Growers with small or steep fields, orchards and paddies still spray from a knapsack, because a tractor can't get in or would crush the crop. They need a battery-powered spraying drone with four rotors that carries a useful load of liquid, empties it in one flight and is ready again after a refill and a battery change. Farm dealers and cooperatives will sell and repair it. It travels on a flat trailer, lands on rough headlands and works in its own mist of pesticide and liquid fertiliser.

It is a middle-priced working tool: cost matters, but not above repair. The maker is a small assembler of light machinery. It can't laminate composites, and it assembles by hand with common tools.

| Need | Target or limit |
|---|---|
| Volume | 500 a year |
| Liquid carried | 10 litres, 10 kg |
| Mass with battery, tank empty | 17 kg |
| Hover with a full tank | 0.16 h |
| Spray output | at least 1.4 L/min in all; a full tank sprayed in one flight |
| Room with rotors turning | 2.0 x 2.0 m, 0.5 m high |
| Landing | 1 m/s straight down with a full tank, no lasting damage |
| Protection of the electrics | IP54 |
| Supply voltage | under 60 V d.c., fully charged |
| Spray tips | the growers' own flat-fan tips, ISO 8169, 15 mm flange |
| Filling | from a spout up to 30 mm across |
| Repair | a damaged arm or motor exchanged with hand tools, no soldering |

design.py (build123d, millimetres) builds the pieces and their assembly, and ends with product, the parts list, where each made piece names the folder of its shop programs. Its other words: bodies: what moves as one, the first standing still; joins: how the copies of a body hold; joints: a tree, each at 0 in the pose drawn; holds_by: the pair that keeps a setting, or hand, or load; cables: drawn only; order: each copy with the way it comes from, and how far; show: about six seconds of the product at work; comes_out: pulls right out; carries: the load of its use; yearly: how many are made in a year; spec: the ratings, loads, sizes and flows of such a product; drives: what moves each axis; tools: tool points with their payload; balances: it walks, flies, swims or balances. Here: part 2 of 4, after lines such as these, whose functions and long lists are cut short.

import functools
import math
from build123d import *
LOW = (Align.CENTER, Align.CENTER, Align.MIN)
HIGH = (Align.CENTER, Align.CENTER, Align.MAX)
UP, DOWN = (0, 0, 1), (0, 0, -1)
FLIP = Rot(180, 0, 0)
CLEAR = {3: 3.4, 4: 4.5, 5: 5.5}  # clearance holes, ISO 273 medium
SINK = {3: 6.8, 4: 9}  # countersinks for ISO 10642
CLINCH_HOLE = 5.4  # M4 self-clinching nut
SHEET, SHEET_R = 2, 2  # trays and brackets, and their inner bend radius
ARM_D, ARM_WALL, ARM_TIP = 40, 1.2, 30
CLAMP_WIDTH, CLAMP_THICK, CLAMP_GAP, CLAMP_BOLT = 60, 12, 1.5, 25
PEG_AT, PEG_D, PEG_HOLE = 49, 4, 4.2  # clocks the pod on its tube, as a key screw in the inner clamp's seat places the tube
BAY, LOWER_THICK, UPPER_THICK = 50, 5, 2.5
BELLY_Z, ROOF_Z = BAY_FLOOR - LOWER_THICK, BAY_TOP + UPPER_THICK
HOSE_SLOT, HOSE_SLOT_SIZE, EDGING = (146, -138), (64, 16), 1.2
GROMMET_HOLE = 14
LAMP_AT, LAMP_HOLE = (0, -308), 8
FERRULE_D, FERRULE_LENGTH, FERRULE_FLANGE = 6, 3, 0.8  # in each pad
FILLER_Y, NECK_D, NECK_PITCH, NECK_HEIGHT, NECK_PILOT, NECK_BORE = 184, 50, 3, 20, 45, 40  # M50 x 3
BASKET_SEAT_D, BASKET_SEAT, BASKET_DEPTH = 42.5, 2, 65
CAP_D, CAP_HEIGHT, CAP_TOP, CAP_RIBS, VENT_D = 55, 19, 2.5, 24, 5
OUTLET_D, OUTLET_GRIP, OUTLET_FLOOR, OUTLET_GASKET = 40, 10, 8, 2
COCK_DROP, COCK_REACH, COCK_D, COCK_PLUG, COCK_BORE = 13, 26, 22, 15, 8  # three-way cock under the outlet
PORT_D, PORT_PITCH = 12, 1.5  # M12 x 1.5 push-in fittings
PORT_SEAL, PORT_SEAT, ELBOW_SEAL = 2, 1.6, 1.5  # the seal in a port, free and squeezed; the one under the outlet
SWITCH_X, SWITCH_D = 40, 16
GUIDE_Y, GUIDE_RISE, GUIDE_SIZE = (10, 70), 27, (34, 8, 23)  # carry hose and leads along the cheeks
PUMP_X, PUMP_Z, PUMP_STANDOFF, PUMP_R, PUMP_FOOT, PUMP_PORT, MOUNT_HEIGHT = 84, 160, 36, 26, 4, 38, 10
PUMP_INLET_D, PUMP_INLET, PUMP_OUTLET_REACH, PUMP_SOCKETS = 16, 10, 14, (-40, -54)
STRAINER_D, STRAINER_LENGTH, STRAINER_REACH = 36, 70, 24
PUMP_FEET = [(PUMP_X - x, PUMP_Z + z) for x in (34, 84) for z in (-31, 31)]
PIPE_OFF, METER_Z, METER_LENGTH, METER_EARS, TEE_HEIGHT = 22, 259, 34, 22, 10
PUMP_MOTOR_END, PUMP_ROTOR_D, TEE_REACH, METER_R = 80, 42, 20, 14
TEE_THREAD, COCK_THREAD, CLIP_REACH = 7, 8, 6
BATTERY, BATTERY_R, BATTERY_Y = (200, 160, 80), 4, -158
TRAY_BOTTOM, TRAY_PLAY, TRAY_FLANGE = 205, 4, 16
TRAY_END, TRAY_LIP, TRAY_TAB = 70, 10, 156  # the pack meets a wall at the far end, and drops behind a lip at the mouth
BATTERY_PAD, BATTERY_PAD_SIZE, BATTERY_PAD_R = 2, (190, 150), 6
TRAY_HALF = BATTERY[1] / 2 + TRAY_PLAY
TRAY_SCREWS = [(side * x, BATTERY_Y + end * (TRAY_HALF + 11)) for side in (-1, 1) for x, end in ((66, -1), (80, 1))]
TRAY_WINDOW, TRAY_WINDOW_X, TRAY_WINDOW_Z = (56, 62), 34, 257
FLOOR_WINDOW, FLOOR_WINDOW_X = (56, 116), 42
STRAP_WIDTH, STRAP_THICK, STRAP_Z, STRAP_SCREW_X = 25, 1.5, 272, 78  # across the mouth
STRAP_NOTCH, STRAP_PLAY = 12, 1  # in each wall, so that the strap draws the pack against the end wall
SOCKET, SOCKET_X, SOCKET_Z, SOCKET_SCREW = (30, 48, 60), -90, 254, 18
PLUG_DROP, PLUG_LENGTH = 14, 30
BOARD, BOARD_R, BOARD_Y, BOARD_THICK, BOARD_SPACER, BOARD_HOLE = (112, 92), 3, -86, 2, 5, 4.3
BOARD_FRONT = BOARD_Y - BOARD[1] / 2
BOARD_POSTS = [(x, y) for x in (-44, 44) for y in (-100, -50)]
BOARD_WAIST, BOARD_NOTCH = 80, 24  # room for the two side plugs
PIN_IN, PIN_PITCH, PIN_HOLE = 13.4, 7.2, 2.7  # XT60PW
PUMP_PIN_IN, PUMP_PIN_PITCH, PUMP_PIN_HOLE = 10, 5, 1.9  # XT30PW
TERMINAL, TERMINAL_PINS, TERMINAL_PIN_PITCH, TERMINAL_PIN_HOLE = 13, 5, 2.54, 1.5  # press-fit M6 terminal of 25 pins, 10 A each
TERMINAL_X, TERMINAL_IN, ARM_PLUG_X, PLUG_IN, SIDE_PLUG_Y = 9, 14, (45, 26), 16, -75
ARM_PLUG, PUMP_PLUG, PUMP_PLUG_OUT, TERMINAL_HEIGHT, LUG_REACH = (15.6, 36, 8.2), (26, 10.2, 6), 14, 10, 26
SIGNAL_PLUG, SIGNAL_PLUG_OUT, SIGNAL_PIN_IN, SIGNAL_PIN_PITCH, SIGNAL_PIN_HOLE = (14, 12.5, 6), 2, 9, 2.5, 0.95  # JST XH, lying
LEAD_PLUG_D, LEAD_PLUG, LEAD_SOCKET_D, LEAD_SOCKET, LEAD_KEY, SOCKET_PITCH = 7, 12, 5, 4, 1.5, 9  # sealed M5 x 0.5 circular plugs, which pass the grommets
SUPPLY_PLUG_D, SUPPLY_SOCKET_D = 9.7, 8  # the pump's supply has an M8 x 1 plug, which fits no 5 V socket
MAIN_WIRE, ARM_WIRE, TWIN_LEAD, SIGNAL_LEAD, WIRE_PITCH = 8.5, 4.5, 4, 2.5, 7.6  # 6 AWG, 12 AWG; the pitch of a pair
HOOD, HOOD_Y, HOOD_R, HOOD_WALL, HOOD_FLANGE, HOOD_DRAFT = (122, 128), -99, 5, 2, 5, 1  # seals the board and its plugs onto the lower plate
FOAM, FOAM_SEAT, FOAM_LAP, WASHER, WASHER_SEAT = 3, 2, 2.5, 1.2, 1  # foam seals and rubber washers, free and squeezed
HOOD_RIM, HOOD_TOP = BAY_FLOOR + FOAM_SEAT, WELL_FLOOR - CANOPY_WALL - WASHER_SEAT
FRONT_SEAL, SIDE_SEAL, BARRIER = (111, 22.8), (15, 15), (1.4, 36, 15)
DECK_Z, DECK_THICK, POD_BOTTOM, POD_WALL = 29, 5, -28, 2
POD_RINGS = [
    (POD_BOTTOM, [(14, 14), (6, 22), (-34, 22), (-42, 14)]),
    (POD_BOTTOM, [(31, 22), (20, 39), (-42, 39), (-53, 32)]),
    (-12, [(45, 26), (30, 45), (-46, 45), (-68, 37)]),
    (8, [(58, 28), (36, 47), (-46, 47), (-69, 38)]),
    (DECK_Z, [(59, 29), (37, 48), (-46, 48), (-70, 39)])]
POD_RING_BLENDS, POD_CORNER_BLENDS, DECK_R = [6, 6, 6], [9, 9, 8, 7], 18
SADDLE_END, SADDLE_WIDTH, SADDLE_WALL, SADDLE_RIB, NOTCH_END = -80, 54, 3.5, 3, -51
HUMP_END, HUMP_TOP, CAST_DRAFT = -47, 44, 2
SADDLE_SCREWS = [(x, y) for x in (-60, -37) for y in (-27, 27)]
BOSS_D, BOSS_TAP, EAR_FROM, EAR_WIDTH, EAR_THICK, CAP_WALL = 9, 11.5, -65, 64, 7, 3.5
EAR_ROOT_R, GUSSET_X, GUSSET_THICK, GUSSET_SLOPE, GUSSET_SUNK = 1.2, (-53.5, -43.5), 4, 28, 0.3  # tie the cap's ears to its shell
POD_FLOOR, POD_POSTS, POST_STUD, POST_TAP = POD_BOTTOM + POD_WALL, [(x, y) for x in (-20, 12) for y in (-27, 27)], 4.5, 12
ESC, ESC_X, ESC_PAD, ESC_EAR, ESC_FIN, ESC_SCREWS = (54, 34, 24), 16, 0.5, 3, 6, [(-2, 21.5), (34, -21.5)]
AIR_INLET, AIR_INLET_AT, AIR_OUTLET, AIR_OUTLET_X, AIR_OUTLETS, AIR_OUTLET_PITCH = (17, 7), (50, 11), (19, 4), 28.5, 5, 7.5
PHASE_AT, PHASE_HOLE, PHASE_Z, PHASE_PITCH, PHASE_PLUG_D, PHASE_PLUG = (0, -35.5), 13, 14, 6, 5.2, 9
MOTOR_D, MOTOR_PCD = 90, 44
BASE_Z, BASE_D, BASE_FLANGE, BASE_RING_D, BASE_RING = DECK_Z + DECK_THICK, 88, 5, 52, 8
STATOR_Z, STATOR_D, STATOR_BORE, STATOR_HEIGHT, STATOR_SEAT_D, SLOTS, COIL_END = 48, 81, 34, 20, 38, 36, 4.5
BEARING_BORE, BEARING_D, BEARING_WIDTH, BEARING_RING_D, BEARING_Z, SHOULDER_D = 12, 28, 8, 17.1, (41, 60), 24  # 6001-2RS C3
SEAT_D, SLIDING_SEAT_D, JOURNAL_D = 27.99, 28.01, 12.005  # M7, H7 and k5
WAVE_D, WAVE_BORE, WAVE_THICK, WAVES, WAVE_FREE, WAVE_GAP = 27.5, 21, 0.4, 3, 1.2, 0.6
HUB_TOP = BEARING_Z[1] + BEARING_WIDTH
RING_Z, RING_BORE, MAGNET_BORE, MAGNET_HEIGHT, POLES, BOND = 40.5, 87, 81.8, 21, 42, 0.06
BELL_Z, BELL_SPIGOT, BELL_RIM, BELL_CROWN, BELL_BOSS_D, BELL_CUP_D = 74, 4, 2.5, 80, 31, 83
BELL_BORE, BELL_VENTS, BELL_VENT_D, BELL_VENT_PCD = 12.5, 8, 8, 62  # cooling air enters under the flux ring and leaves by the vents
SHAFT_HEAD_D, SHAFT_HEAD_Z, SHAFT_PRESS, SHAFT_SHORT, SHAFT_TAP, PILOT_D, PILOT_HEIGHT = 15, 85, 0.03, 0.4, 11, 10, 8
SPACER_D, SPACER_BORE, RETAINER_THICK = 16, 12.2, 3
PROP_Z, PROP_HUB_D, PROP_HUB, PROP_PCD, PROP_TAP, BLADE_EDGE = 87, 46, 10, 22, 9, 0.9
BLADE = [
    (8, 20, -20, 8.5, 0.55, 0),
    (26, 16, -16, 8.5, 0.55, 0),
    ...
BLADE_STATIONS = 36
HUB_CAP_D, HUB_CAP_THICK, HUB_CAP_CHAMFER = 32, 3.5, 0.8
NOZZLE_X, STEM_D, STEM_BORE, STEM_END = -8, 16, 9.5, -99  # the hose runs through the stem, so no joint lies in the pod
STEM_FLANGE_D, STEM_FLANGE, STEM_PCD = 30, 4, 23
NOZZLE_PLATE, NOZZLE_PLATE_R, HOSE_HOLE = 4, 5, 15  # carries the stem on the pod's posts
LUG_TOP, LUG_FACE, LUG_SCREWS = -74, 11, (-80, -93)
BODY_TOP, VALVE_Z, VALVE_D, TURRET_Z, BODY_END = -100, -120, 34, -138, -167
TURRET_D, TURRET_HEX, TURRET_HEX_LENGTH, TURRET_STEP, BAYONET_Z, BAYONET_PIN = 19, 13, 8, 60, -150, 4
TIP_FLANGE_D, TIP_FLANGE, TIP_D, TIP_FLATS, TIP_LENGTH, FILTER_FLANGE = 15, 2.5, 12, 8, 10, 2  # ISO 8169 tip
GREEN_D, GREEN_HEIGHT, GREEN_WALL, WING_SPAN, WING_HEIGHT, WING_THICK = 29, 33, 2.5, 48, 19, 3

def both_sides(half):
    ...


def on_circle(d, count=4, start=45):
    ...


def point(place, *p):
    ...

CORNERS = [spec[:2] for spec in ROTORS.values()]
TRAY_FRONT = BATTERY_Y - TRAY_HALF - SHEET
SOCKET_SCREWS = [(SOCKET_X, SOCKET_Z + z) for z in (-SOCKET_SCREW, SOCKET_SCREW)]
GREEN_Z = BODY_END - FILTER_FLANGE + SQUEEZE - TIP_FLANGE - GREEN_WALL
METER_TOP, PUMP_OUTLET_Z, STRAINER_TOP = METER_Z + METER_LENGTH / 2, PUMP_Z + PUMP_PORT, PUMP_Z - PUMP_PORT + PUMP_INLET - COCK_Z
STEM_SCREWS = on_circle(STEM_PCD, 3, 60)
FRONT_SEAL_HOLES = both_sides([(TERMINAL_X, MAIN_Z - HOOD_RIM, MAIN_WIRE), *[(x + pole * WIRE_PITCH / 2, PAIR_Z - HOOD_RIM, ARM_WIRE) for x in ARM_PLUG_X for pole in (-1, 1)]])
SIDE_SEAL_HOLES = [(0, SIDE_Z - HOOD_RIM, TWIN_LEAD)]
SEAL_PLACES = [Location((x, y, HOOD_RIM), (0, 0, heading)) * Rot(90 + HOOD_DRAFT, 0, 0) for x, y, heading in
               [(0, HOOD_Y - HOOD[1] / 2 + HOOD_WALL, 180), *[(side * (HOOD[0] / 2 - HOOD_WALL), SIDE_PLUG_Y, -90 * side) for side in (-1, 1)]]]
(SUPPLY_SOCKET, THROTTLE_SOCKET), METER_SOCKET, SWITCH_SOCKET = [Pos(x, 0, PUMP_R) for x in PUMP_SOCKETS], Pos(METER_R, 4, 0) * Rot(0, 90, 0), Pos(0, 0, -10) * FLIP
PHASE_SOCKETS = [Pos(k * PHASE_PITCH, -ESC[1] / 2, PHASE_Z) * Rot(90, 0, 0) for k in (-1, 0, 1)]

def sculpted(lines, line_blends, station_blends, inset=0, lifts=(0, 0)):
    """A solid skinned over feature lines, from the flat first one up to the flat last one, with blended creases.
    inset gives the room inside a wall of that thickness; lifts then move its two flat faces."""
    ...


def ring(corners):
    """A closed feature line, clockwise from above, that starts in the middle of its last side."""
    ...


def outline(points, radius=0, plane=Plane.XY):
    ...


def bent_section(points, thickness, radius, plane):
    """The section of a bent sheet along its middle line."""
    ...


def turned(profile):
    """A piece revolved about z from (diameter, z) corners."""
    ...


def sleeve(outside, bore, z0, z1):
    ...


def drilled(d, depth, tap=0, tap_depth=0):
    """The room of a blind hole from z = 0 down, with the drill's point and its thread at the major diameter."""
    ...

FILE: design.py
# ---------------------------------------------------------------- battery tray and board

def make_battery_tray():
    wall, flange_z, floor_z = TRAY_HALF + SHEET / 2, BELLY_Z - SHEET / 2, TRAY_BOTTOM + SHEET / 2
    hat = both_sides([(wall + TRAY_FLANGE, flange_z), (wall, flange_z), (wall, floor_z)])
    end, lip = -BATTERY[0] / 2 - SHEET / 2, BATTERY[0] / 2 + SHEET_R + SHEET / 2
    with BuildPart() as p:
        extrude(bent_section([(BATTERY_Y + y, z) for y, z in hat], SHEET, SHEET_R, Plane.YZ.offset(BATTERY[0] / 2)), BATTERY[0] - SHEET_R, dir=(-1, 0, 0))
        extrude(bent_section([(end, TRAY_BOTTOM + TRAY_END), (end, floor_z), (lip, floor_z), (lip, TRAY_BOTTOM + TRAY_LIP)], SHEET, SHEET_R, Plane.XZ.offset(-BATTERY_Y)), TRAY_TAB / 2, both=True)
        with BuildSketch(Plane.XY.offset(TRAY_BOTTOM)):
            with Locations(*both_sides([(FLOOR_WINDOW_X, BATTERY_Y)])):
                RectangleRounded(*FLOOR_WINDOW, 8)
        extrude(amount=SHEET, mode=Mode.SUBTRACT)
        with BuildSketch(Plane.XZ.offset(-BATTERY_Y)):
            with Locations(*both_sides([(TRAY_WINDOW_X, TRAY_WINDOW_Z)])):
                RectangleRounded(*TRAY_WINDOW, 8)
            with Locations((STRAP_SCREW_X, STRAP_Z)):
                Circle(CLINCH_HOLE / 2)
            with Locations((BATTERY[0] / 2, STRAP_Z)):
                RectangleRounded(2 * STRAP_NOTCH, STRAP_WIDTH + 2 * STRAP_PLAY, STRAP_PLAY)
        extrude(amount=TRAY_HALF + SHEET, both=True, mode=Mode.SUBTRACT)
        with BuildSketch(Plane.XZ.offset(-TRAY_FRONT)):
            with Locations(*SOCKET_SCREWS):
                Circle(CLEAR[4] / 2)
        extrude(amount=-SHEET, mode=Mode.SUBTRACT)
        with Locations(*[(x, y, BELLY_Z) for x, y in TRAY_SCREWS]):
            Hole(CLEAR[4] / 2, SHEET)
    return p.part


def make_battery_pad():
    with BuildPart() as p:
        with BuildSketch():
            RectangleRounded(*BATTERY_PAD_SIZE, BATTERY_PAD_R)
        extrude(amount=BATTERY_PAD)
    return p.part


def board_outline():
    side, front, waist, notch = BOARD[0] / 2, -BOARD[1] / 2, BOARD_WAIST / 2, [SIDE_PLUG_Y - BOARD_Y + k * BOARD_NOTCH / 2 for k in (-1, 1)]
    return both_sides([(side, front), (side, notch[0]), (waist, notch[0]), (waist, notch[1]), (side, notch[1]), (side, -front)])


def make_power_board():
    with BuildPart() as p:
        with BuildSketch():
            add(outline(board_outline(), BOARD_R))
            with Locations(*[(x, y - BOARD_Y) for x, y in BOARD_POSTS]):
                Circle(BOARD_HOLE / 2, mode=Mode.SUBTRACT)
            with Locations(*[(side * ARM_PLUG_X[rear], PIN_IN - BOARD[1] / 2) for side, rear in CORNERS]):
                with GridLocations(PIN_PITCH, 0, 2, 1):
                    Circle(PIN_HOLE / 2, mode=Mode.SUBTRACT)
            with Locations((BOARD_WAIST / 2 - PUMP_PIN_IN, SIDE_PLUG_Y - BOARD_Y)):
                with GridLocations(0, PUMP_PIN_PITCH, 1, 2):
                    Circle(PUMP_PIN_HOLE / 2, mode=Mode.SUBTRACT)
            with Locations((SIGNAL_PIN_IN - BOARD_WAIST / 2, SIDE_PLUG_Y - BOARD_Y)):
                with GridLocations(0, SIGNAL_PIN_PITCH, 1, 4):
                    Circle(SIGNAL_PIN_HOLE / 2, mode=Mode.SUBTRACT)
            with Locations(*both_sides([(TERMINAL_X, TERMINAL_IN - BOARD[1] / 2)])):
                with GridLocations(TERMINAL_PIN_PITCH, TERMINAL_PIN_PITCH, TERMINAL_PINS, TERMINAL_PINS):
                    Circle(TERMINAL_PIN_HOLE / 2, mode=Mode.SUBTRACT)
        extrude(amount=BOARD_THICK)
    return p.part


def hood_outline(grown):
    with BuildSketch(Plane.XY.offset(HOOD_RIM)) as s:
        with Locations((0, HOOD_Y)):
            RectangleRounded(HOOD[0] + 2 * grown, HOOD[1] + 2 * grown, HOOD_R + grown)
    return s.sketch


def hood_body():
    with BuildPart() as p:
        extrude(hood_outline(0), HOOD_TOP - HOOD_RIM, taper=HOOD_DRAFT)
        fillet(p.edges().group_by(Axis.Z)[-1], HOOD_WALL + 1)
        extrude(hood_outline(HOOD_FLANGE), HOOD_WALL, taper=HOOD_DRAFT)
    return p.part


def make_board_hood():
    """The leads leave by three notches, which foam seals close. A barrier stands between the battery's terminals."""
    ceiling = HOOD_TOP - HOOD_WALL
    with BuildPart() as room:
        extrude(hood_outline(-HOOD_WALL), ceiling - HOOD_RIM, taper=HOOD_DRAFT)
        fillet(room.edges().group_by(Axis.Z)[-1], 1)
    with BuildPart() as p:
        add(hood_body())
        add(room.part, mode=Mode.SUBTRACT)
        for place, (width, height) in zip(SEAL_PLACES, (FRONT_SEAL, SIDE_SEAL, SIDE_SEAL)):
            with BuildSketch(Plane(place)):
                add(outline(both_sides([(width / 2 - FOAM_LAP, -FOAM), (width / 2 - FOAM_LAP - 1, height - FOAM_LAP)]), 1))
            extrude(amount=2 * HOOD_FLANGE, both=True, mode=Mode.SUBTRACT)
        with BuildSketch(Plane.XY.offset(ceiling)):
            with Locations((0, BOARD_FRONT + 4)):
                Rectangle(*BARRIER[:2])
        extrude(amount=BARRIER[2], dir=DOWN, taper=HOOD_DRAFT / 2)
        with Locations(*[(x, y, HOOD_TOP) for x, y in BOARD_POSTS]):
            Hole(CLEAR[4] / 2, HOOD_WALL)
    return p.part


def hood_gasket_sizes():
    """Width, length and corner radius, outside and inside: it lies under the hood's flange and under the seals."""
    return [(HOOD[0] + 2 * grown, HOOD[1] + 2 * grown, max(HOOD_R + grown, FOAM)) for grown in (HOOD_FLANGE + 1, -HOOD_WALL - FOAM - 1)]


def make_hood_gasket():
    outside, inside = hood_gasket_sizes()
    with BuildPart() as p:
        with BuildSketch():
            RectangleRounded(*outside)
            RectangleRounded(*inside, mode=Mode.SUBTRACT)
        extrude(amount=FOAM)
    return p.part


def make_seal(size, holes):
    """A knife slit runs from each hole to the lower edge, so that it goes down over the plugged leads; the slits are left out"""
    with BuildPart() as p:
        with BuildSketch():
            Rectangle(*size, align=(Align.CENTER, Align.MIN))
            for x, y, d in holes:
                with Locations((x, y)):
                    Circle(d / 2, mode=Mode.SUBTRACT)
        extrude(amount=FOAM)
    return p.part


def make_front_seal():
    return make_seal(FRONT_SEAL, FRONT_SEAL_HOLES)


def make_side_seal():
    return make_seal(SIDE_SEAL, SIDE_SEAL_HOLES)


# ---------------------------------------------------------------- pod

def pod_corners(half):
    return [*half[::-1], *[(x, -y) for x, y in half]]


def drafted(sketch, height, radius=0):
    """Rises or sinks from its sketch, narrowing by the die's draft."""
    with BuildPart() as p:
        extrude(sketch, abs(height), dir=(0, 0, math.copysign(1, height)), taper=CAST_DRAFT)
        if radius:
            fillet(p.edges().group_by(Axis.Z)[-1], radius)
    return p.part


def patch(x0, x1, width, z, radius):
    return outline([(x0, -width / 2), (x1, -width / 2), (x1, width / 2), (x0, width / 2)], radius, Plane.XY.offset(z))


def along_arm(d, x0, x1):
    return Solid.make_cylinder(d / 2, x1 - x0, Plane.YZ.offset(x0))


def make_motor_mount(machined=True):
    """A deck for the motor, a hump over the arm's end, and under them a ribbed saddle with its peg."""
    split_z, inside = CLAMP_GAP / 2, SADDLE_WIDTH - 2 * SADDLE_WALL
    pockets = [(SADDLE_END + SADDLE_WALL, -PEG_AT - SADDLE_RIB / 2, HUMP_TOP - SADDLE_WALL), (-PEG_AT + SADDLE_RIB / 2, -ARM_TIP - SADDLE_WALL, DECK_Z)]
    with BuildPart() as p:
        add(drafted(outline(pod_corners(POD_RINGS[-1][1]), DECK_R, Plane.XY.offset(DECK_Z)), DECK_THICK))
        add(drafted(patch(SADDLE_END, HUMP_END, SADDLE_WIDTH, DECK_Z, 6), HUMP_TOP - DECK_Z, 4))
        add(drafted(patch(SADDLE_END, -ARM_TIP, SADDLE_WIDTH, DECK_Z, 6), split_z - DECK_Z))
        for x0, x1, roof in pockets:
            add(drafted(patch(x0, x1, inside, split_z, 3), roof - split_z, 1), mode=Mode.SUBTRACT)
        with Locations(*[(x, y, split_z) for x, y in SADDLE_SCREWS]):
            Cone(BOSS_D / 2 - 0.5, BOSS_D / 2 + 0.2, DECK_Z - split_z + 1, align=LOW)
        add(along_arm(ARM_D, SADDLE_END - 1, -ARM_TIP + 1), mode=Mode.SUBTRACT)
        with Locations((-PEG_AT, 0, ARM_D / 2 + 1)):
            Cone(PEG_D / 2 - 0.3, PEG_D / 2, ARM_WALL + 1.5, align=HIGH)
        with Locations((*PHASE_AT, DECK_Z)):
            Cone(PHASE_HOLE / 2, PHASE_HOLE / 2 + 0.4, DECK_THICK, align=LOW, mode=Mode.SUBTRACT)
        with BuildSketch(Plane.XY.offset(DECK_Z + DECK_THICK)):
            with Locations(*[(AIR_INLET_AT[0], side * AIR_INLET_AT[1]) for side in (-1, 1)]):
                SlotOverall(*AIR_INLET, rotation=90)
        extrude(amount=DECK_THICK, dir=DOWN, taper=2 * CAST_DRAFT, mode=Mode.SUBTRACT)
        if machined:
            with Locations(*[Pos(x, y, split_z) * FLIP for x, y in SADDLE_SCREWS]):
                add(drilled(3.3, BOSS_TAP + 3, 4, BOSS_TAP), mode=Mode.SUBTRACT)
            with Locations(*[Pos(x, y, DECK_Z) * FLIP for x, y in on_circle(MOTOR_PCD)]):
                CounterSinkHole(CLEAR[4] / 2, SINK[4] / 2, DECK_THICK, 90)
            with Locations(*[(x, y, DECK_Z) for x, y in POD_POSTS + ESC_SCREWS]):
                Cylinder(1.5, DECK_THICK, align=LOW, mode=Mode.SUBTRACT)
    return p.part


def cap_gussets():
    """Stand under the ears between the screws, and run out into the cap's shell."""
    seat, slope = -CLAMP_GAP / 2 - EAR_THICK, math.radians(GUSSET_SLOPE)
    radius, toe = ARM_D / 2 + CAP_WALL - GUSSET_SUNK, EAR_WIDTH / 2
    y, z = radius * math.sin(slope), -radius * math.cos(slope)
    with BuildPart() as p:
        for x in GUSSET_X:
            add(drafted(patch(x - GUSSET_THICK / 2, x + GUSSET_THICK / 2, EAR_WIDTH - 2, seat, 1), z - seat))
        extrude(outline(both_sides([(toe, 0), (toe, z + (toe - y) * math.tan(slope)), (y, z)]), plane=Plane.YZ), SADDLE_END, mode=Mode.INTERSECT)
    return p.part


def make_saddle_cap(machined=True):
    split_z = -CLAMP_GAP / 2
    with BuildPart() as p:
        add(along_arm(ARM_D + 2 * CAP_WALL, SADDLE_END, -ARM_TIP))
        add(drafted(patch(SADDLE_END + 1, -ARM_TIP - 1, 2 * EAR_WIDTH, split_z, 1), -ARM_D), mode=Mode.INTERSECT)
        add(drafted(patch(EAR_FROM, -ARM_TIP - 1.5, EAR_WIDTH, split_z, 4), -EAR_THICK))
        under_ears = p.edges().filter_by(Axis.X).filter_by_position(Axis.Z, split_z - EAR_THICK - 0.1, split_z - EAR_THICK + 0.1)
        fillet(under_ears.sort_by(Axis.Y)[1:-1], EAR_ROOT_R)
        add(cap_gussets())
        add(along_arm(ARM_D, SADDLE_END - 1, -ARM_TIP + 1), mode=Mode.SUBTRACT)
        if machined:
            with Locations(*SADDLE_SCREWS):
                Cylinder(CLEAR[4] / 2, 2 * (EAR_THICK + 1), mode=Mode.SUBTRACT)
    return p.part


@functools.cache
def pod_body(inset):
    lines = [ring([(x, y, z) for x, y in pod_corners(half)]) for z, half in POD_RINGS]
    return sculpted(lines, POD_RING_BLENDS, POD_CORNER_BLENDS[::-1] + POD_CORNER_BLENDS, inset, (inset, inset))


def pod_openings():
    """The notch for the saddle and its cap, the screw holes, the air outlets, and the hole that clears a nozzle's flange."""
    half, low = SADDLE_WIDTH / 2 + 0.3, ARM_D / 2 + CAP_WALL + 0.5
    with BuildPart() as p:
        with BuildSketch(Plane.YZ.offset(SADDLE_END)):
            Circle(low)
            Polygon(*both_sides([(half - 1, -0.5), (half, DECK_Z + 1)]), align=None)
        extrude(amount=NOTCH_END - SADDLE_END)
        with Locations(*[(x, y, POD_BOTTOM) for x, y in POD_POSTS]):
            Cylinder(CLEAR[3] / 2, 3 * POD_WALL)
        with Locations((NOZZLE_X, 0, POD_BOTTOM)):
            Cylinder(STEM_FLANGE_D / 2 + 0.5, 3 * POD_WALL)
        with BuildSketch(Plane.XY.offset(POD_BOTTOM - 1)):
            with Locations((AIR_OUTLET_X, 0)):
                with GridLocations(0, AIR_OUTLET_PITCH, 1, AIR_OUTLETS):
                    SlotOverall(*AIR_OUTLET)
        extrude(amount=-POD_BOTTOM / 2, taper=-1)
    return p.part


def make_pod_shell():
    with BuildPart() as p:
        add(pod_body(0))
        add(pod_body(POD_WALL), mode=Mode.SUBTRACT)
        add(pod_openings(), mode=Mode.SUBTRACT)
    return p.part


# ---------------------------------------------------------------- motor and propeller

def base_profile():
    flange, seat = BASE_Z + BASE_FLANGE, BEARING_Z[0] + BEARING_WIDTH
    outside = [(BASE_D - 1, BASE_Z), (BASE_D, BASE_Z + 0.5), (BASE_D, flange - 0.5), (BASE_D - 1, flange), (BASE_RING_D, flange), (BASE_RING_D, BASE_Z + BASE_RING),
               (STATOR_SEAT_D, BASE_Z + BASE_RING), (STATOR_SEAT_D, STATOR_Z), (STATOR_BORE - BOND, STATOR_Z), (STATOR_BORE - BOND, HUB_TOP - 0.5), (STATOR_BORE - 1, HUB_TOP)]
    inside = [(BEARING_D + 1, HUB_TOP), (SLIDING_SEAT_D, HUB_TOP - 0.5), (SLIDING_SEAT_D, BEARING_Z[1] - WAVE_GAP), (SHOULDER_D, BEARING_Z[1] - WAVE_GAP),
              (SHOULDER_D, seat), (SEAT_D, seat), (SEAT_D, BEARING_Z[0]), (BEARING_D + 1, BEARING_Z[0] - 1), (BEARING_D + 1, BASE_Z)]
    return outside, inside


def make_motor_base():
    outside, inside = base_profile()
    with BuildPart() as p:
        add(turned(outside + inside))
        with Locations(*[(x, y, BASE_Z) for x, y in on_circle(MOTOR_PCD)]):
            Hole(2)
        with Locations((*PHASE_AT, BASE_Z)):
            Hole(PHASE_HOLE / 2)
    return p.part


def bell_profile():
    rim, spigot = BELL_Z + BELL_RIM, BELL_Z - BELL_SPIGOT
    top = [(BELL_BOSS_D - 1, PROP_Z), (BELL_BOSS_D, PROP_Z - 0.5), (BELL_BOSS_D, BELL_CROWN), (MOTOR_D - 18, BELL_CROWN - 1), (MOTOR_D - 3, rim), (MOTOR_D, rim - 1.5)]
    skirt = [(MOTOR_D, BELL_Z), (RING_BORE - BOND, BELL_Z), (RING_BORE - BOND, spigot + 0.5), (RING_BORE - 1, spigot)]
    cup = [(BELL_CUP_D, spigot), (BELL_CUP_D, BELL_Z), (BELL_BORE + 0.6, BELL_Z), (BELL_BORE, BELL_Z + 0.3)]
    recess = [(BELL_BORE, SHAFT_HEAD_Z - 0.5), (BELL_BORE + 1, SHAFT_HEAD_Z), (SHAFT_HEAD_D + 0.4, SHAFT_HEAD_Z), (SHAFT_HEAD_D + 0.4, PROP_Z)]
    return top, skirt, cup, recess


def make_motor_bell():
    with BuildPart() as p:
        add(turned(sum(bell_profile(), [])))
        with Locations(*[(x, y, PROP_Z) for x, y in on_circle(PROP_PCD)]):
            add(drilled(2.5, PROP_TAP + 1.5, 3, PROP_TAP), mode=Mode.SUBTRACT)
        with Locations(*on_circle(BELL_VENT_PCD, BELL_VENTS)):
            Hole(BELL_VENT_D / 2, PROP_Z * 2)
    return p.part


def make_flux_ring():
    return sleeve(MOTOR_D, RING_BORE, RING_Z, BELL_Z)


def shaft_profile():
    """The thrust lifts the bell against the shaft's head; the screw in its foot hands it to the lower bearing."""
    foot, seat, pilot, top = BEARING_Z[0] + SHAFT_SHORT, BELL_BORE + SHAFT_PRESS, PILOT_D - 0.05, PROP_Z + PILOT_HEIGHT
    journal = [(BEARING_BORE - 1, foot), (JOURNAL_D, foot + 0.5), (JOURNAL_D, BELL_Z + 0.5), (seat, BELL_Z + 0.5), (seat, SHAFT_HEAD_Z), (SHAFT_HEAD_D, SHAFT_HEAD_Z)]
    nose = [(SHAFT_HEAD_D, PROP_Z - 0.2), (pilot, PROP_Z - 0.2), (pilot, top - 0.5), (PILOT_D - 1, top)]
    return journal, nose


def make_motor_shaft():
    journal, nose = shaft_profile()
    foot = journal[0][1]
    with BuildPart() as p:
        add(turned([(0, foot), *journal, *nose, (0, nose[-1][1])]))
        with Locations(Pos(0, 0, foot) * FLIP):
            add(drilled(4.2, SHAFT_TAP + 3, 5, SHAFT_TAP), mode=Mode.SUBTRACT)
    return p.part


def make_bearing_spacer():
    return sleeve(SPACER_D, SPACER_BORE, BEARING_Z[0] + BEARING_WIDTH, BEARING_Z[1])


def make_bell_spacer():
    return sleeve(SPACER_D, SPACER_BORE, HUB_TOP, BELL_Z)


def blade_rows():
    """The blade's sections at even steps, on a smooth curve through the given ones."""
    rates = [[(v - u) / (b[0] - a[0]) for u, v in zip(a, b)] for a, b in zip(BLADE, BLADE[1:])]
    slopes = [rates[0], *([2 * p * q / (p + q) if p * q > 0 else 0 for p, q in zip(a, b)] for a, b in zip(rates, rates[1:])), rates[-1]]
    rows = []
    for n in range(BLADE_STATIONS):
        r = BLADE[0][0] + (BLADE[-1][0] - BLADE[0][0]) * n / (BLADE_STATIONS - 1)
        k = max(i for i, row in enumerate(BLADE[:-1]) if row[0] <= r)
        step = BLADE[k + 1][0] - BLADE[k][0]
        t = (r - BLADE[k][0]) / step
        rows.append([(1 + 2 * t) * (1 - t) ** 2 * a + t * (1 - t) ** 2 * step * p + t * t * (3 - 2 * t) * b + t * t * (t - 1) * step * q for a, b, p, q in zip(BLADE[k], BLADE[k + 1], slopes[k], slopes[k + 1])])
    return rows


def aerofoil(r, lead, trail, thickness, under, angle, sense):
    """A cambered section with a land at each edge."""
    slope, hollow, edges = math.tan(math.radians(angle)), max(0.5 - under, 0) ** 2, []
    for side, share, nose in ((1, 1 - under, 0.04 + 0.06 * hollow), (-1, under, 0.04 + 0.3 * hollow)):
        rise = 4 / 3 * share * (thickness - BLADE_EDGE)
        poles = [(lead, 0), (lead - nose * (lead - trail), rise), (lead - 0.6 * (lead - trail), rise), (trail, 0)]
        edges.append(Edge.make_bezier(*[(r, sense * y, y * slope + side * (BLADE_EDGE / 2 + z)) for y, z in poles]))
    return Face(Wire([edges[0], Edge.make_line(edges[0] @ 1, edges[1] @ 1), edges[1], Edge.make_line(edges[1] @ 0, edges[0] @ 0)]))


@functools.cache
def make_propeller(sense):
    """Its origin is the middle of the hub."""
    with BuildPart() as blade:
        loft([aerofoil(*row, sense) for row in blade_rows()])
    with BuildPart() as p:
        add(turned([(0, -PROP_HUB / 2), (PROP_HUB_D - 3, -PROP_HUB / 2), (PROP_HUB_D, 0), (PROP_HUB_D - 2, 3), (HUB_CAP_D + 4, PROP_HUB / 2), (0, PROP_HUB / 2)]))
        with PolarLocations(0, 2):
            add(blade.part)
        Hole(PILOT_D / 2)
        with Locations(*on_circle(PROP_PCD)):
            Hole(CLEAR[3] / 2)
    return p.part


def make_propeller_ccw():
    return make_propeller(1)


def make_propeller_cw():
    return make_propeller(-1)


def make_hub_cap():
    with BuildPart() as p:
        Cylinder(HUB_CAP_D / 2, HUB_CAP_THICK, align=LOW)
        chamfer(p.edges().sort_by(Axis.Z)[-1], HUB_CAP_CHAMFER)
        with Locations(*[(x, y, HUB_CAP_THICK) for x, y in on_circle(PROP_PCD)]):
            CounterSinkHole(CLEAR[3] / 2, SINK[3] / 2, counter_sink_angle=90)
    return p.part


# ---------------------------------------------------------------- nozzle

def stem_profile():
    """The outside, from the lower end up to the flange's face, which seats on the nozzle plate."""
    neck = POD_FLOOR - STEM_FLANGE
    return [(STEM_D - 1, STEM_END), (STEM_D, STEM_END + 0.5), (STEM_D, neck - 0.5), (STEM_D + 1, neck), (STEM_FLANGE_D - 1, neck), (STEM_FLANGE_D, neck + 0.5), (STEM_FLANGE_D, POD_FLOOR)]


def make_nozzle_stem():
    with BuildPart() as p:
        add(turned([(STEM_BORE, STEM_END), *stem_profile(), (STEM_BORE + 2, POD_FLOOR), (STEM_BORE, POD_FLOOR - 1)]))
        with Locations(*[(x, y, POD_FLOOR) for x, y in STEM_SCREWS]):
            Hole(CLEAR[3] / 2, STEM_FLANGE)
        with Locations(*[Pos(0, 0, z) * Rot(0, 90, 0) for z in LUG_SCREWS]):
            Cylinder(1.5, STEM_D, align=LOW, mode=Mode.SUBTRACT)
    return p.part


def make_nozzle_plate():
    with BuildPart() as p:
        with BuildSketch(Plane.XY.offset(POD_FLOOR)):
            (x0, y0), (x1, y1) = POD_POSTS[0], POD_POSTS[-1]
            with Locations(((x0 + x1) / 2, 0)):
                RectangleRounded(x1 - x0 + 2 * NOZZLE_PLATE_R, y1 - y0 + 2 * NOZZLE_PLATE_R, NOZZLE_PLATE_R)
            with Locations(*POD_POSTS):
                Circle(CLEAR[3] / 2, mode=Mode.SUBTRACT)
            with Locations((NOZZLE_X, 0)):
                Circle(HOSE_HOLE / 2, mode=Mode.SUBTRACT)
                with Locations(*STEM_SCREWS):
                    Circle(1.5, mode=Mode.SUBTRACT)
        extrude(amount=NOZZLE_PLATE)
    return p.part


# ---------------------------------------------------------------- bought parts

def headed(d, length, head, key):
    with BuildPart() as p:
        add(turned([(0, -length), (0.8 * d, -length), (d, 0.1 * d - length), *head, (0, head[-1][1])]))
        with BuildSketch(Plane.XY.offset(head[-1][1])):
            RegularPolygon(key / 2, 6, major_radius=False)
        extrude(amount=-0.35 * d, mode=Mode.SUBTRACT)
    return p.part


def cap_screw(d, length):
    head, key = {3: (5.5, 2.5), 4: (7, 3)}[d]
    return headed(d, length, [(d, 0), (head, 0), (head, 0.9 * d), (0.9 * head, d)], key)


def button_screw(d, length):
    return headed(d, length, [(d, 0), (1.9 * d, 0), (1.9 * d, 0.08 * d), (1.5 * d, 0.35 * d), (0.8 * d, 0.55 * d)], {3: 2, 4: 2.5, 5: 3}[d])


def countersunk_screw(d, length):
    return headed(d, length, [(d, -0.62 * d), (2.24 * d, 0)], {3: 2, 4: 2.5}[d])


def hexagon(flats, height, bore):
    with BuildPart() as p:
        with BuildSketch():
            RegularPolygon(flats / 2, 6, major_radius=False)
            Circle(bore / 2, mode=Mode.SUBTRACT)
        extrude(amount=height)
    return p.part


def lock_nut(d):
    flats, body, height = {4: (7, 3.2, 5), 5: (8, 4.7, 6.2)}[d]
    with BuildPart() as p:
        add(hexagon(flats, body, d))
        add(sleeve(flats - 0.5, d, body, height))
    return p.part


def make_clinch_nut():
    return turned([(4, -0.9), (CLINCH_HOLE, -0.9), (CLINCH_HOLE, 0), (7.9, 0), (7.9, 2), (4, 2)])


def make_wave_washer():
    """At its free height, about the middle of its gap."""
    rise = (WAVE_FREE - WAVE_THICK) / 2
    rims = [Edge.make_spline([(x, y, rise * math.cos(WAVES * math.atan2(y, x)) - WAVE_THICK / 2) for x, y in on_circle(d, 12 * WAVES, 0)], periodic=True) for d in (WAVE_BORE, WAVE_D)]
    with BuildPart() as p:
        extrude(Face.make_surface_from_curves(*rims), WAVE_THICK, dir=UP)
    return p.part


def make_pod_post(length):
    with BuildPart() as p:
        add(hexagon(5.5, length, 3))
        with Locations((0, 0, POST_TAP)):
            Cylinder(1.5, length - POST_TAP + POST_STUD, align=LOW)
    return p.part


def make_slot_grommet():
    length, width = HOSE_SLOT_SIZE
    with BuildPart() as p:
        for z, height, lip in ((-EDGING, EDGING, EDGING), (0, LOWER_THICK, 0), (LOWER_THICK, EDGING, 2 * EDGING)):
            with BuildSketch(Plane.XY.offset(z)):
                SlotOverall(length + 2 * lip, width + 2 * lip, rotation=90)
                SlotOverall(length - 3, width - 3, rotation=90, mode=Mode.SUBTRACT)
            extrude(amount=height)
    return p.part


def make_cable_guide():
    height, width, reach = GUIDE_SIZE
    with BuildPart() as p:
        Box(height, 2 * width, 1.5, align=LOW)
        with BuildSketch(Plane.XZ):
            with Locations((0, reach / 2)):
                RectangleRounded(height, reach, 4)
                RectangleRounded(height - 3, reach - 3, 2.5, mode=Mode.SUBTRACT)
        extrude(amount=width / 2, both=True)
    return p.part


def make_edge_clip():
    """Its origin is in the eye that holds the lead."""
    with BuildPart() as p:
        with BuildSketch():
            with Locations((-CLIP_REACH, 0)):
                RectangleRounded(20, SHEET + 4, 1)
                Rectangle(20, SHEET, align=(Align.MAX, Align.CENTER), mode=Mode.SUBTRACT)
            Circle(1.4, mode=Mode.SUBTRACT)
        extrude(amount=5, both=True)
    return p.part


def make_pad_ferrule():
    return turned([(4.3, 0), (FERRULE_D, 0), (FERRULE_D, -FERRULE_LENGTH), (10, -FERRULE_LENGTH), (10, -FERRULE_LENGTH - FERRULE_FLANGE), (4.3, -FERRULE_LENGTH - FERRULE_FLANGE)])


def make_pump_mount():
    return turned([(0, -6), (4, -6), (4, 0), (10, 0), (10, MOUNT_HEIGHT), (4, MOUNT_HEIGHT), (4, MOUNT_HEIGHT - 5), (0, MOUNT_HEIGHT - 5)])


def make_status_lamp():
    """Its lead leaves through a moulded sleeve."""
    with BuildPart() as p:
        add(block((28, 18, 8), 2))
        Cylinder(LAMP_HOLE / 2 - 0.4, LOWER_THICK + 2, align=HIGH)
    return p.part


def make_grommet():
    return turned([(10, -2), (16, -2), (16, 0), (GROMMET_HOLE, 0), (GROMMET_HOLE, LOWER_THICK), (18, LOWER_THICK), (18, LOWER_THICK + 2), (10, LOWER_THICK + 2)])


def lead_spigot(play, d=LEAD_SOCKET_D):
    """The coupling's thread, and beyond it the pin carrier with the flat that keys a plug in its socket."""
    with BuildPart() as p:
        with BuildSketch(Plane.XY.offset(-LEAD_SOCKET)):
            Circle(d / 2 - 1 + play)
            with Locations((d / 2 - 1.5 + play, 0)):
                Rectangle(d, d, align=(Align.MIN, Align.CENTER), mode=Mode.SUBTRACT)
        extrude(amount=-LEAD_KEY - play)
        Cylinder(d / 2, LEAD_SOCKET, align=HIGH)
    return p.part


def make_lead_plug(outside=LEAD_PLUG_D, coupling=LEAD_SOCKET_D):
    """Its origin is the face of its socket."""
    with BuildPart() as p:
        add(turned([(0, 0), (outside, 0), (outside, LEAD_PLUG - 4), (TWIN_LEAD + 1, LEAD_PLUG), (0, LEAD_PLUG)]))
        add(lead_spigot(0, coupling))
    return p.part


def make_supply_plug():
    return make_lead_plug(SUPPLY_PLUG_D, SUPPLY_SOCKET_D)


def with_sockets(body, *sockets):
    with BuildPart() as p:
        add(body)
        with Locations(*sockets):
            add(lead_spigot(0.1), mode=Mode.SUBTRACT)
    return p.part


def make_phase_plug():
    return turned([(0, -PHASE_PLUG), (PHASE_PLUG_D - 1, -PHASE_PLUG), (PHASE_PLUG_D + 0.2, 2 - PHASE_PLUG), (PHASE_PLUG_D + 0.2, 1), (0, 1)])

def block(size, radius=0):
    with BuildPart() as p:
        Box(*size, align=LOW)
        if radius:
            fillet(p.edges(), radius)
    return p.part


def make_stator():
    top = STATOR_Z + STATOR_HEIGHT
    with BuildPart() as p:
        add(sleeve(STATOR_D, STATOR_BORE, STATOR_Z, top))
        add(sleeve(STATOR_D - 4, BASE_RING_D + 2, STATOR_Z - COIL_END, top + COIL_END))
        with BuildSketch(Plane.XY.offset(STATOR_Z - COIL_END)):
            with PolarLocations(STATOR_D / 2 - 6, SLOTS, 180 / SLOTS):
                Rectangle(14, 1.2)
        extrude(amount=STATOR_HEIGHT + 2 * COIL_END, mode=Mode.SUBTRACT)
    return p.part


def make_magnets():
    with BuildPart() as p:
        with BuildSketch(Plane.XY.offset(STATOR_Z + (STATOR_HEIGHT - MAGNET_HEIGHT) / 2)):
            Circle((RING_BORE - BOND) / 2)
            Circle(MAGNET_BORE / 2, mode=Mode.SUBTRACT)
            with PolarLocations(MAGNET_BORE / 2, POLES):
                Rectangle(4, 1, mode=Mode.SUBTRACT)
        extrude(amount=MAGNET_HEIGHT)
    return p.part


def make_speed_controller():
    top = DECK_Z - ESC_PAD
    with BuildPart() as p:
        with Locations((ESC_X, 0, top)):
            Box(*ESC, align=HIGH)
        with BuildSketch(Plane.XY.offset(top)):
            with Locations(*ESC_SCREWS):
                SlotOverall(11, 8, rotation=90)
                Circle(CLEAR[3] / 2, mode=Mode.SUBTRACT)
        extrude(amount=-ESC_EAR)
        with Locations((ESC_X, 0, top - ESC[2])):
            with GridLocations(0, 5.4, 1, 6):
                Box(ESC[0], 3.8, ESC_FIN, align=LOW, mode=Mode.SUBTRACT)
        with Locations(*PHASE_SOCKETS):
            Hole(PHASE_PLUG_D / 2, PHASE_PLUG)
    return p.part


def make_thermal_pad():
    with BuildPart() as p:
        with BuildSketch(Plane.XY.offset(DECK_Z)):
            with Locations((ESC_X, 0)):
                Rectangle(*ESC[:2])
            with Locations(*ESC_SCREWS):
                SlotOverall(11, 8, rotation=90)
                Circle(CLEAR[3] / 2, mode=Mode.SUBTRACT)
        extrude(amount=-ESC_PAD)
    return p.part


def turret_key():
    return Pos(0, 0, TURRET_Z) * hexagon(TURRET_HEX, TURRET_HEX_LENGTH, 6)


def make_nozzle_body():
    """The hose's collet stands on top, beside a lug that is screwed to the stem."""
    with BuildPart() as p:
        with Locations((0, 0, VALVE_Z)):
            add(along_arm(22, -14, -6))
            add(along_arm(VALVE_D, -36, -14))
            add(along_arm(20, -50, -36))
        chamfer(p.edges().filter_by(GeomType.CIRCLE).filter_by_position(Axis.X, -51, -13).filter_by(lambda e: e.radius != 11 and (e.radius > 11 or e.center().X < -49)), 3)
        add(turned([(6, BODY_TOP), (13, BODY_TOP), (13, BODY_TOP - 3), (25, BODY_TOP - 3), (25, VALVE_Z - 10), (21, VALVE_Z - 14), (21, TURRET_Z), (6, TURRET_Z)]))
        with BuildSketch(Plane.XY.offset(LUG_TOP)):
            with Locations((LUG_FACE, 0)):
                Rectangle(LUG_FACE - 3, STEM_D, align=(Align.MAX, Align.CENTER))
            Circle(25 / 2 - 0.1, mode=Mode.INTERSECT)
            Circle(STEM_D / 2, mode=Mode.SUBTRACT)
        extrude(amount=BODY_TOP - 3 - LUG_TOP)
        with Locations(*[Pos(LUG_FACE, 0, z) * Rot(0, 90, 0) for z in LUG_SCREWS]):
            Hole(CLEAR[3] / 2, LUG_FACE)
        add(turret_key(), mode=Mode.SUBTRACT)
    return p.part


def make_nozzle_turret():
    """The body's outlet: its hexagon sets the bayonet's two pins in steps of 60 degrees."""
    with BuildPart() as p:
        add(turned([(6, TURRET_Z), (TURRET_D, TURRET_Z), (TURRET_D, BODY_END + 0.5), (TURRET_D - 1, BODY_END), (11, BODY_END), (11, TURRET_Z - 4), (6, TURRET_Z - 4)]))
        add(turret_key())
        with BuildSketch(Plane.XZ.offset(TURRET_D / 2 - 1), Plane.XZ.offset(-TURRET_D / 2 - 3)):
            with Locations((0, BAYONET_Z)):
                Circle(BAYONET_PIN / 2)
        extrude(amount=4)
    return p.part


def make_nozzle_cap():
    """A quarter-turn cap. The slot in its floor lies along its wings, and takes the tip's flats."""
    pin_z, bore, pin = BAYONET_Z - GREEN_Z, TURRET_D / 2 + 0.2, BAYONET_PIN + 0.2
    with BuildPart() as p:
        Cylinder(GREEN_D / 2, GREEN_HEIGHT, align=LOW)
        chamfer(p.edges().sort_by(Axis.Z)[0], 1.5)
        with BuildSketch(Plane.XY.offset(2)):
            RectangleRounded(WING_SPAN, WING_THICK, 1)
        extrude(amount=WING_HEIGHT - 2)
        with Locations((0, 0, GREEN_WALL)):
            Cylinder(bore, GREEN_HEIGHT, align=LOW, mode=Mode.SUBTRACT)
        with BuildSketch():
            Circle(TIP_D / 2 + 0.15)
            Rectangle(GREEN_D, TIP_FLATS + 0.2, mode=Mode.INTERSECT)
        extrude(amount=GREEN_WALL, mode=Mode.SUBTRACT)
        with BuildPart(mode=Mode.PRIVATE) as track:
            with BuildSketch(Plane.XZ):
                with Locations((0, pin_z - BAYONET_PIN / 2)):
                    Rectangle(bore + 3.4, pin, align=(Align.MIN, Align.MIN))
            revolve(axis=Axis.Z, revolution_arc=90)
            with Locations((0, 0, pin_z - BAYONET_PIN / 2)):
                Box(pin, bore + 3.4, pin, align=(Align.CENTER, Align.MIN, Align.MIN))
                Box(bore + 3.4, pin, GREEN_HEIGHT, align=(Align.MIN, Align.CENTER, Align.MIN))
        with PolarLocations(0, 2):
            add(track.part, mode=Mode.SUBTRACT)
    return p.part


def make_tip_filter():
    with BuildPart() as p:
        add(turned([(7, -FILTER_FLANGE), (TIP_FLANGE_D, -FILTER_FLANGE), (TIP_FLANGE_D, 0), (10.8, 0), (10.8, 3), (9, 4), (9, 20), (7, 20)]))
    return p.part


def make_spray_tip():
    """Its fan spreads along x, between its flats."""
    with BuildPart() as p:
        add(turned([(6, TIP_FLANGE), (TIP_FLANGE_D, TIP_FLANGE), (TIP_FLANGE_D, 0), (TIP_D, 0), (TIP_D, 3 - TIP_LENGTH), (7, -TIP_LENGTH), (1, -TIP_LENGTH), (1, 3 - TIP_LENGTH), (6, 5 - TIP_LENGTH)]))
        with Locations((0, 0, -TIP_LENGTH)):
            Box(TIP_D, 1, 3, mode=Mode.SUBTRACT)
        with GridLocations(0, TIP_FLATS + TIP_D, 1, 2):
            Box(TIP_D, TIP_D, TIP_LENGTH, align=HIGH, mode=Mode.SUBTRACT)
    return p.part


def make_strainer():
    """Screws onto the pump's inlet. Its origin is in line with that and with its own inlet; the ribbed bowl comes off to the rear."""
    top = STRAINER_TOP
    with BuildPart() as p:
        with Locations(Rot(-90, 0, 0)):
            add(turned([(0, -16), (STRAINER_D - 4, -16), (STRAINER_D, -14), (STRAINER_D, 24), (STRAINER_D - 4, 26), (STRAINER_D - 4, STRAINER_LENGTH - 20), (STRAINER_D - 12, STRAINER_LENGTH - 16), (0, STRAINER_LENGTH - 16)]))
        with BuildSketch(Plane.XZ.offset(-26)):
            with PolarLocations(STRAINER_D / 2 - 2, 8):
                Rectangle(4, 2)
        extrude(amount=-20)
        add(turned([(0, 0), (16, 0), (16, top - 16), (22, top - 16), (22, top), (PUMP_INLET_D, top), (PUMP_INLET_D, top - PUMP_INLET), (0, top - PUMP_INLET)]))
        add(along_arm(17, -STRAINER_REACH, 0))
        add(along_arm(COCK_BORE, -STRAINER_REACH, 0), mode=Mode.SUBTRACT)
        Cylinder(COCK_BORE / 2, top, align=LOW, mode=Mode.SUBTRACT)
    return p.part


def make_filler_basket():
    """Its origin is the rim's seat in the neck."""
    outside = NECK_BORE - 0.6
    with BuildPart() as p:
        add(turned([(0, -BASKET_DEPTH), (outside - 6, -BASKET_DEPTH), (outside, 0), (BASKET_SEAT_D - 0.4, 0), (BASKET_SEAT_D - 0.4, BASKET_SEAT - 0.2), (outside - 2, BASKET_SEAT - 0.2), (outside - 8, 1 - BASKET_DEPTH), (0, 1 - BASKET_DEPTH)]))
        with Locations((0, 0, 4 - BASKET_DEPTH)):
            with PolarLocations(0, 4):
                Box(NECK_BORE, 7, BASKET_DEPTH - 24, align=(Align.MIN, Align.CENTER, Align.MIN), mode=Mode.SUBTRACT)
    return p.part


def make_drain_cock():
    """Its origin is the middle of its plug. The rear port feeds the pump, and the front one is the drain's barb."""
    with BuildPart() as p:
        add(along_arm(COCK_D, -12, 12))
        add(turned([(0, 0), (19, 0), (19, COCK_DROP), (PORT_D, COCK_DROP), (PORT_D, COCK_DROP + COCK_THREAD), (0, COCK_DROP + COCK_THREAD)]))
        with Locations(Rot(-90, 0, 0)):
            add(turned([(0, COCK_REACH), (17, COCK_REACH), (17, -12), (11, -12), (11, 6 - COCK_REACH), (13, 6 - COCK_REACH), (10, -COCK_REACH), (0, -COCK_REACH)]))
            Cylinder(COCK_BORE / 2, 2 * COCK_REACH, mode=Mode.SUBTRACT)
        Cylinder(COCK_BORE / 2, COCK_DROP + COCK_THREAD, align=LOW, mode=Mode.SUBTRACT)
        add(along_arm(COCK_PLUG + 0.06, -9, 12), mode=Mode.SUBTRACT)
    return p.part


def make_cock_handle():
    """With the plug, whose bore turns a corner."""
    with BuildPart() as p:
        add(along_arm(COCK_PLUG, -8.9, OUTLET_D / 2 + 2))
        with BuildSketch(Plane.YZ.offset(OUTLET_D / 2 + 1)):
            SlotOverall(44, 7)
        extrude(amount=10)
        with Locations(Rot(0, 0, 0), Rot(-90, 0, 0)):
            Cylinder(COCK_BORE / 2, COCK_D, align=LOW, mode=Mode.SUBTRACT)
        Sphere(COCK_BORE / 2 + 0.3, mode=Mode.SUBTRACT)
    return p.part


def make_float_switch():
    return with_sockets(turned([(0, -10), (9, -10), (9, 6), (13, 6), (13, 8), (6, 8), (6, 12), (15, 12), (15, 32), (6, 32), (6, 38), (0, 38)]), SWITCH_SOCKET)


def make_switch_seal():
    return turned([(8, -4), (23, -4), (23, 0), (SWITCH_D + 1.2, 0), (SWITCH_D + 1.2, 4.5), (SWITCH_D - 1, 6), (8, 6)])


def make_phase_bush():
    top = DECK_THICK + BASE_FLANGE + 1
    return turned([(10.4, -1.5), (16, -1.5), (16, 0), (PHASE_HOLE + 0.5, 0), (PHASE_HOLE + 0.5, top), (10.4, top)])


def make_vent():
    return turned([(2, -2), (VENT_D - 1, -2), (VENT_D + 1, 0), (VENT_D + 0.4, 0), (VENT_D + 0.4, CAP_TOP), (8, CAP_TOP), (7, CAP_TOP + 0.8), (2, CAP_TOP + 0.8)])


def make_pump():
    """Its origin is on the shaft, in the middle of the head. The inlet points down and the outlet along the motor; the cap on the head's face holds the bypass valve."""
    foot = MOUNT_HEIGHT - PUMP_STANDOFF
    with BuildPart() as p:
        Box(36, 2 * PUMP_R, 2 * PUMP_R)
        fillet(p.edges().filter_by(Axis.X), 6)
        add(along_arm(2 * PUMP_R - 2, -PUMP_MOTOR_END, -18))
        add(along_arm(18, 18, 27))
        with Locations((sum(PUMP_SOCKETS) / 2, 0, PUMP_R)):
            Box(26, 12, 6, align=HIGH)
        with BuildSketch(Plane.XZ.offset(-foot)):
            with Locations((sum(x for x, _ in PUMP_FEET) / 4 - PUMP_X, 0)):
                RectangleRounded(64, 2 * PUMP_PORT, 6)
            with Locations(*[(x - PUMP_X, z - PUMP_Z) for x, z in PUMP_FEET]):
                Circle(CLEAR[4] / 2, mode=Mode.SUBTRACT)
        extrude(amount=-PUMP_FOOT)
        with Locations((0, PIPE_OFF - PUMP_STANDOFF, -PUMP_PORT)):
            Cylinder(PUMP_INLET_D / 2, 2 * PUMP_PORT + 8, align=LOW)
            with Locations((0, 0, 2 * PUMP_PORT)):
                add(along_arm(14, -PUMP_OUTLET_REACH, 0))
                add(along_arm(6, -PUMP_OUTLET_REACH, 0), mode=Mode.SUBTRACT)
            Cylinder(3.25, 2 * PUMP_PORT + 4, align=LOW, mode=Mode.SUBTRACT)
        add(along_arm(8.06, -PUMP_MOTOR_END, -30), mode=Mode.SUBTRACT)
        with Locations(SUPPLY_SOCKET):
            add(lead_spigot(0.1, SUPPLY_SOCKET_D), mode=Mode.SUBTRACT)
    return with_sockets(p.part, THROTTLE_SOCKET)


def make_pump_rotor():
    with BuildPart() as p:
        add(along_arm(8, -PUMP_MOTOR_END - 1, -30.1))
        add(along_arm(PUMP_ROTOR_D, -PUMP_MOTOR_END - 25, -PUMP_MOTOR_END - 0.5))
        with BuildSketch(Plane.YZ.offset(-PUMP_MOTOR_END - 25)):
            with PolarLocations(14, 6):
                Circle(4)
        extrude(amount=3, mode=Mode.SUBTRACT)
    return p.part


def make_flow_meter():
    with BuildPart() as p:
        Cylinder(9, METER_LENGTH)
        with BuildSketch(Plane.XZ.offset(PIPE_OFF)):
            Circle(METER_R)
        extrude(amount=-PIPE_OFF - 12)
        with Locations(METER_SOCKET):
            Box(9, 9, 4, align=HIGH)
        with BuildSketch(Plane.XZ.offset(PIPE_OFF)):
            SlotCenterToCenter(2 * METER_EARS, 12)
            with GridLocations(2 * METER_EARS, 0, 2, 1):
                Circle(CLEAR[4] / 2, mode=Mode.SUBTRACT)
        extrude(amount=-3)
        Cylinder(3, METER_LENGTH, mode=Mode.SUBTRACT)
        with Locations((0, 0, METER_LENGTH / 2)):
            Hole(PORT_D / 2, TEE_THREAD + PORT_SEAT)
    return with_sockets(p.part, METER_SOCKET)


def make_tee():
    with BuildPart() as p:
        add(along_arm(14, -TEE_REACH, TEE_REACH))
        add(turned([(0, -TEE_HEIGHT - TEE_THREAD), (PORT_D, -TEE_HEIGHT - TEE_THREAD), (PORT_D, -TEE_HEIGHT), (16, -TEE_HEIGHT), (16, -6), (12, -6), (12, 0), (0, 0)]))
        add(along_arm(6, -TEE_REACH, TEE_REACH), mode=Mode.SUBTRACT)
        Cylinder(2.8, TEE_HEIGHT + TEE_THREAD, align=HIGH, mode=Mode.SUBTRACT)
    return p.part


def make_strap():
    """From wall to wall, through their notches and round the pack's corners, with its buckle in the middle."""
    mouth, half, end = BATTERY[0] / 2, TRAY_HALF + SHEET, STRAP_SCREW_X - 12
    along, across = STRAP_NOTCH - BATTERY_R, TRAY_PLAY + SHEET + BATTERY_R
    slant = math.atan2(across, along) - math.asin(BATTERY_R / math.hypot(along, across))
    run = [(end, half), (mouth - STRAP_NOTCH, half), (mouth, half - STRAP_NOTCH * math.tan(slant))]
    inside = outline([(x, side * y) for side in (1, -1) for x, y in run[::side]])
    with BuildPart() as p:
        with BuildSketch():
            offset(inside, STRAP_THICK)
            add(inside, mode=Mode.SUBTRACT)
            split(bisect_by=Plane.YZ.offset(end))
        extrude(amount=STRAP_WIDTH / 2, both=True)
        with Locations((mouth + 5, 0, 0)):
            Box(8, 56, STRAP_WIDTH + 5)
        with Locations(Pos(STRAP_SCREW_X, 0, 0) * Rot(90, 0, 0)):
            Cylinder(CLEAR[4] / 2, 3 * half, mode=Mode.SUBTRACT)
    return p.part


def make_battery():
    """A handle stands on the end that faces the tray's mouth."""
    with BuildPart() as p:
        add(block(BATTERY, BATTERY_R))
        with BuildSketch(Plane.XY.offset(12)):
            with Locations((BATTERY[0] / 2, 0)):
                RectangleRounded(52, 110, 10)
                RectangleRounded(42, 96, 6, mode=Mode.SUBTRACT)
        extrude(amount=10)
    return p.part


def make_battery_socket():
    """Its origin is the middle of the face on the tray."""
    with BuildPart() as p:
        Box(*SOCKET, align=(Align.CENTER, Align.MAX, Align.CENTER))
        chamfer(p.edges().filter_by(Axis.X).group_by(Axis.Y)[0], 8)
        with Locations(*[Pos(0, 0, z) * Rot(-90, 0, 0) for z in (-SOCKET_SCREW, SOCKET_SCREW)]):
            Hole(2, 8)
        with Locations((SOCKET[0] / 2, -SOCKET[1] / 2, -PLUG_DROP)):
            Box(24, 30, 12, mode=Mode.SUBTRACT)
    return p.part


def make_battery_plug():
    with BuildPart() as p:
        Box(PLUG_LENGTH, 38, 18, align=(Align.MIN, Align.CENTER, Align.CENTER))
        fillet(p.edges().filter_by(Axis.X), 5)
        Box(23, 30, 12)
    return p.part


def make_terminal():
    """A screw terminal with the ring lug of its lead, which points to -y. Its compliant pins are drawn round, as they sit in the board"""
    with BuildPart() as p:
        Box(TERMINAL, TERMINAL, TERMINAL_HEIGHT - 2, align=LOW)
        with Locations((0, 0, TERMINAL_HEIGHT - 2)):
            Cylinder(TERMINAL / 2 - 0.5, 7, align=LOW)
        with Locations(Pos(0, 0, TERMINAL_HEIGHT) * Rot(0, 0, -90)):
            add(along_arm(MAIN_WIRE + 1, 2, LUG_REACH))
        with GridLocations(TERMINAL_PIN_PITCH, TERMINAL_PIN_PITCH, TERMINAL_PINS, TERMINAL_PINS):
            Cylinder((TERMINAL_PIN_HOLE + 0.04) / 2, BOARD_THICK + 1, align=HIGH)
    return p.part


def make_receiver():
    return turned([(0, 0), (50, 0), (50, 8), (42, 13), (0, 14)])


# ---------------------------------------------------------------- cable runs

def cable(d, finish, *corners):
    """Runs straight from corner to corner, with bends of a little over three diameters."""
    corners = [Vector(c) for c in corners]
    ways = [(b - a).normalized() for a, b in zip(corners, corners[1:])]
    through = [(corners[0], ways[0])]
    for corner, before, after in zip(corners[1:], ways, ways[1:]):
        half = math.radians(before.get_angle(after)) / 2
        radius = 3.2 * d if half > 0.3 else 6 * d
        start, end = corner - before * radius * math.tan(half), corner + after * radius * math.tan(half)
        crown = corner + (after - before).normalized() * radius * (1 / math.cos(half) - 1)
        through += [(start, before), *([(crown, (before + after).normalized())] if half > 0.5 else []), (end, after)]
    through.append((corners[-1], ways[-1]))
    return {"d": d, "finish": finish, "through": [["frame", [round(v, 2) for v in p], [round(v, 4) for v in w]] for p, w in through]}


def plug_end(place):
    return point(place, 0, 0, LEAD_PLUG)
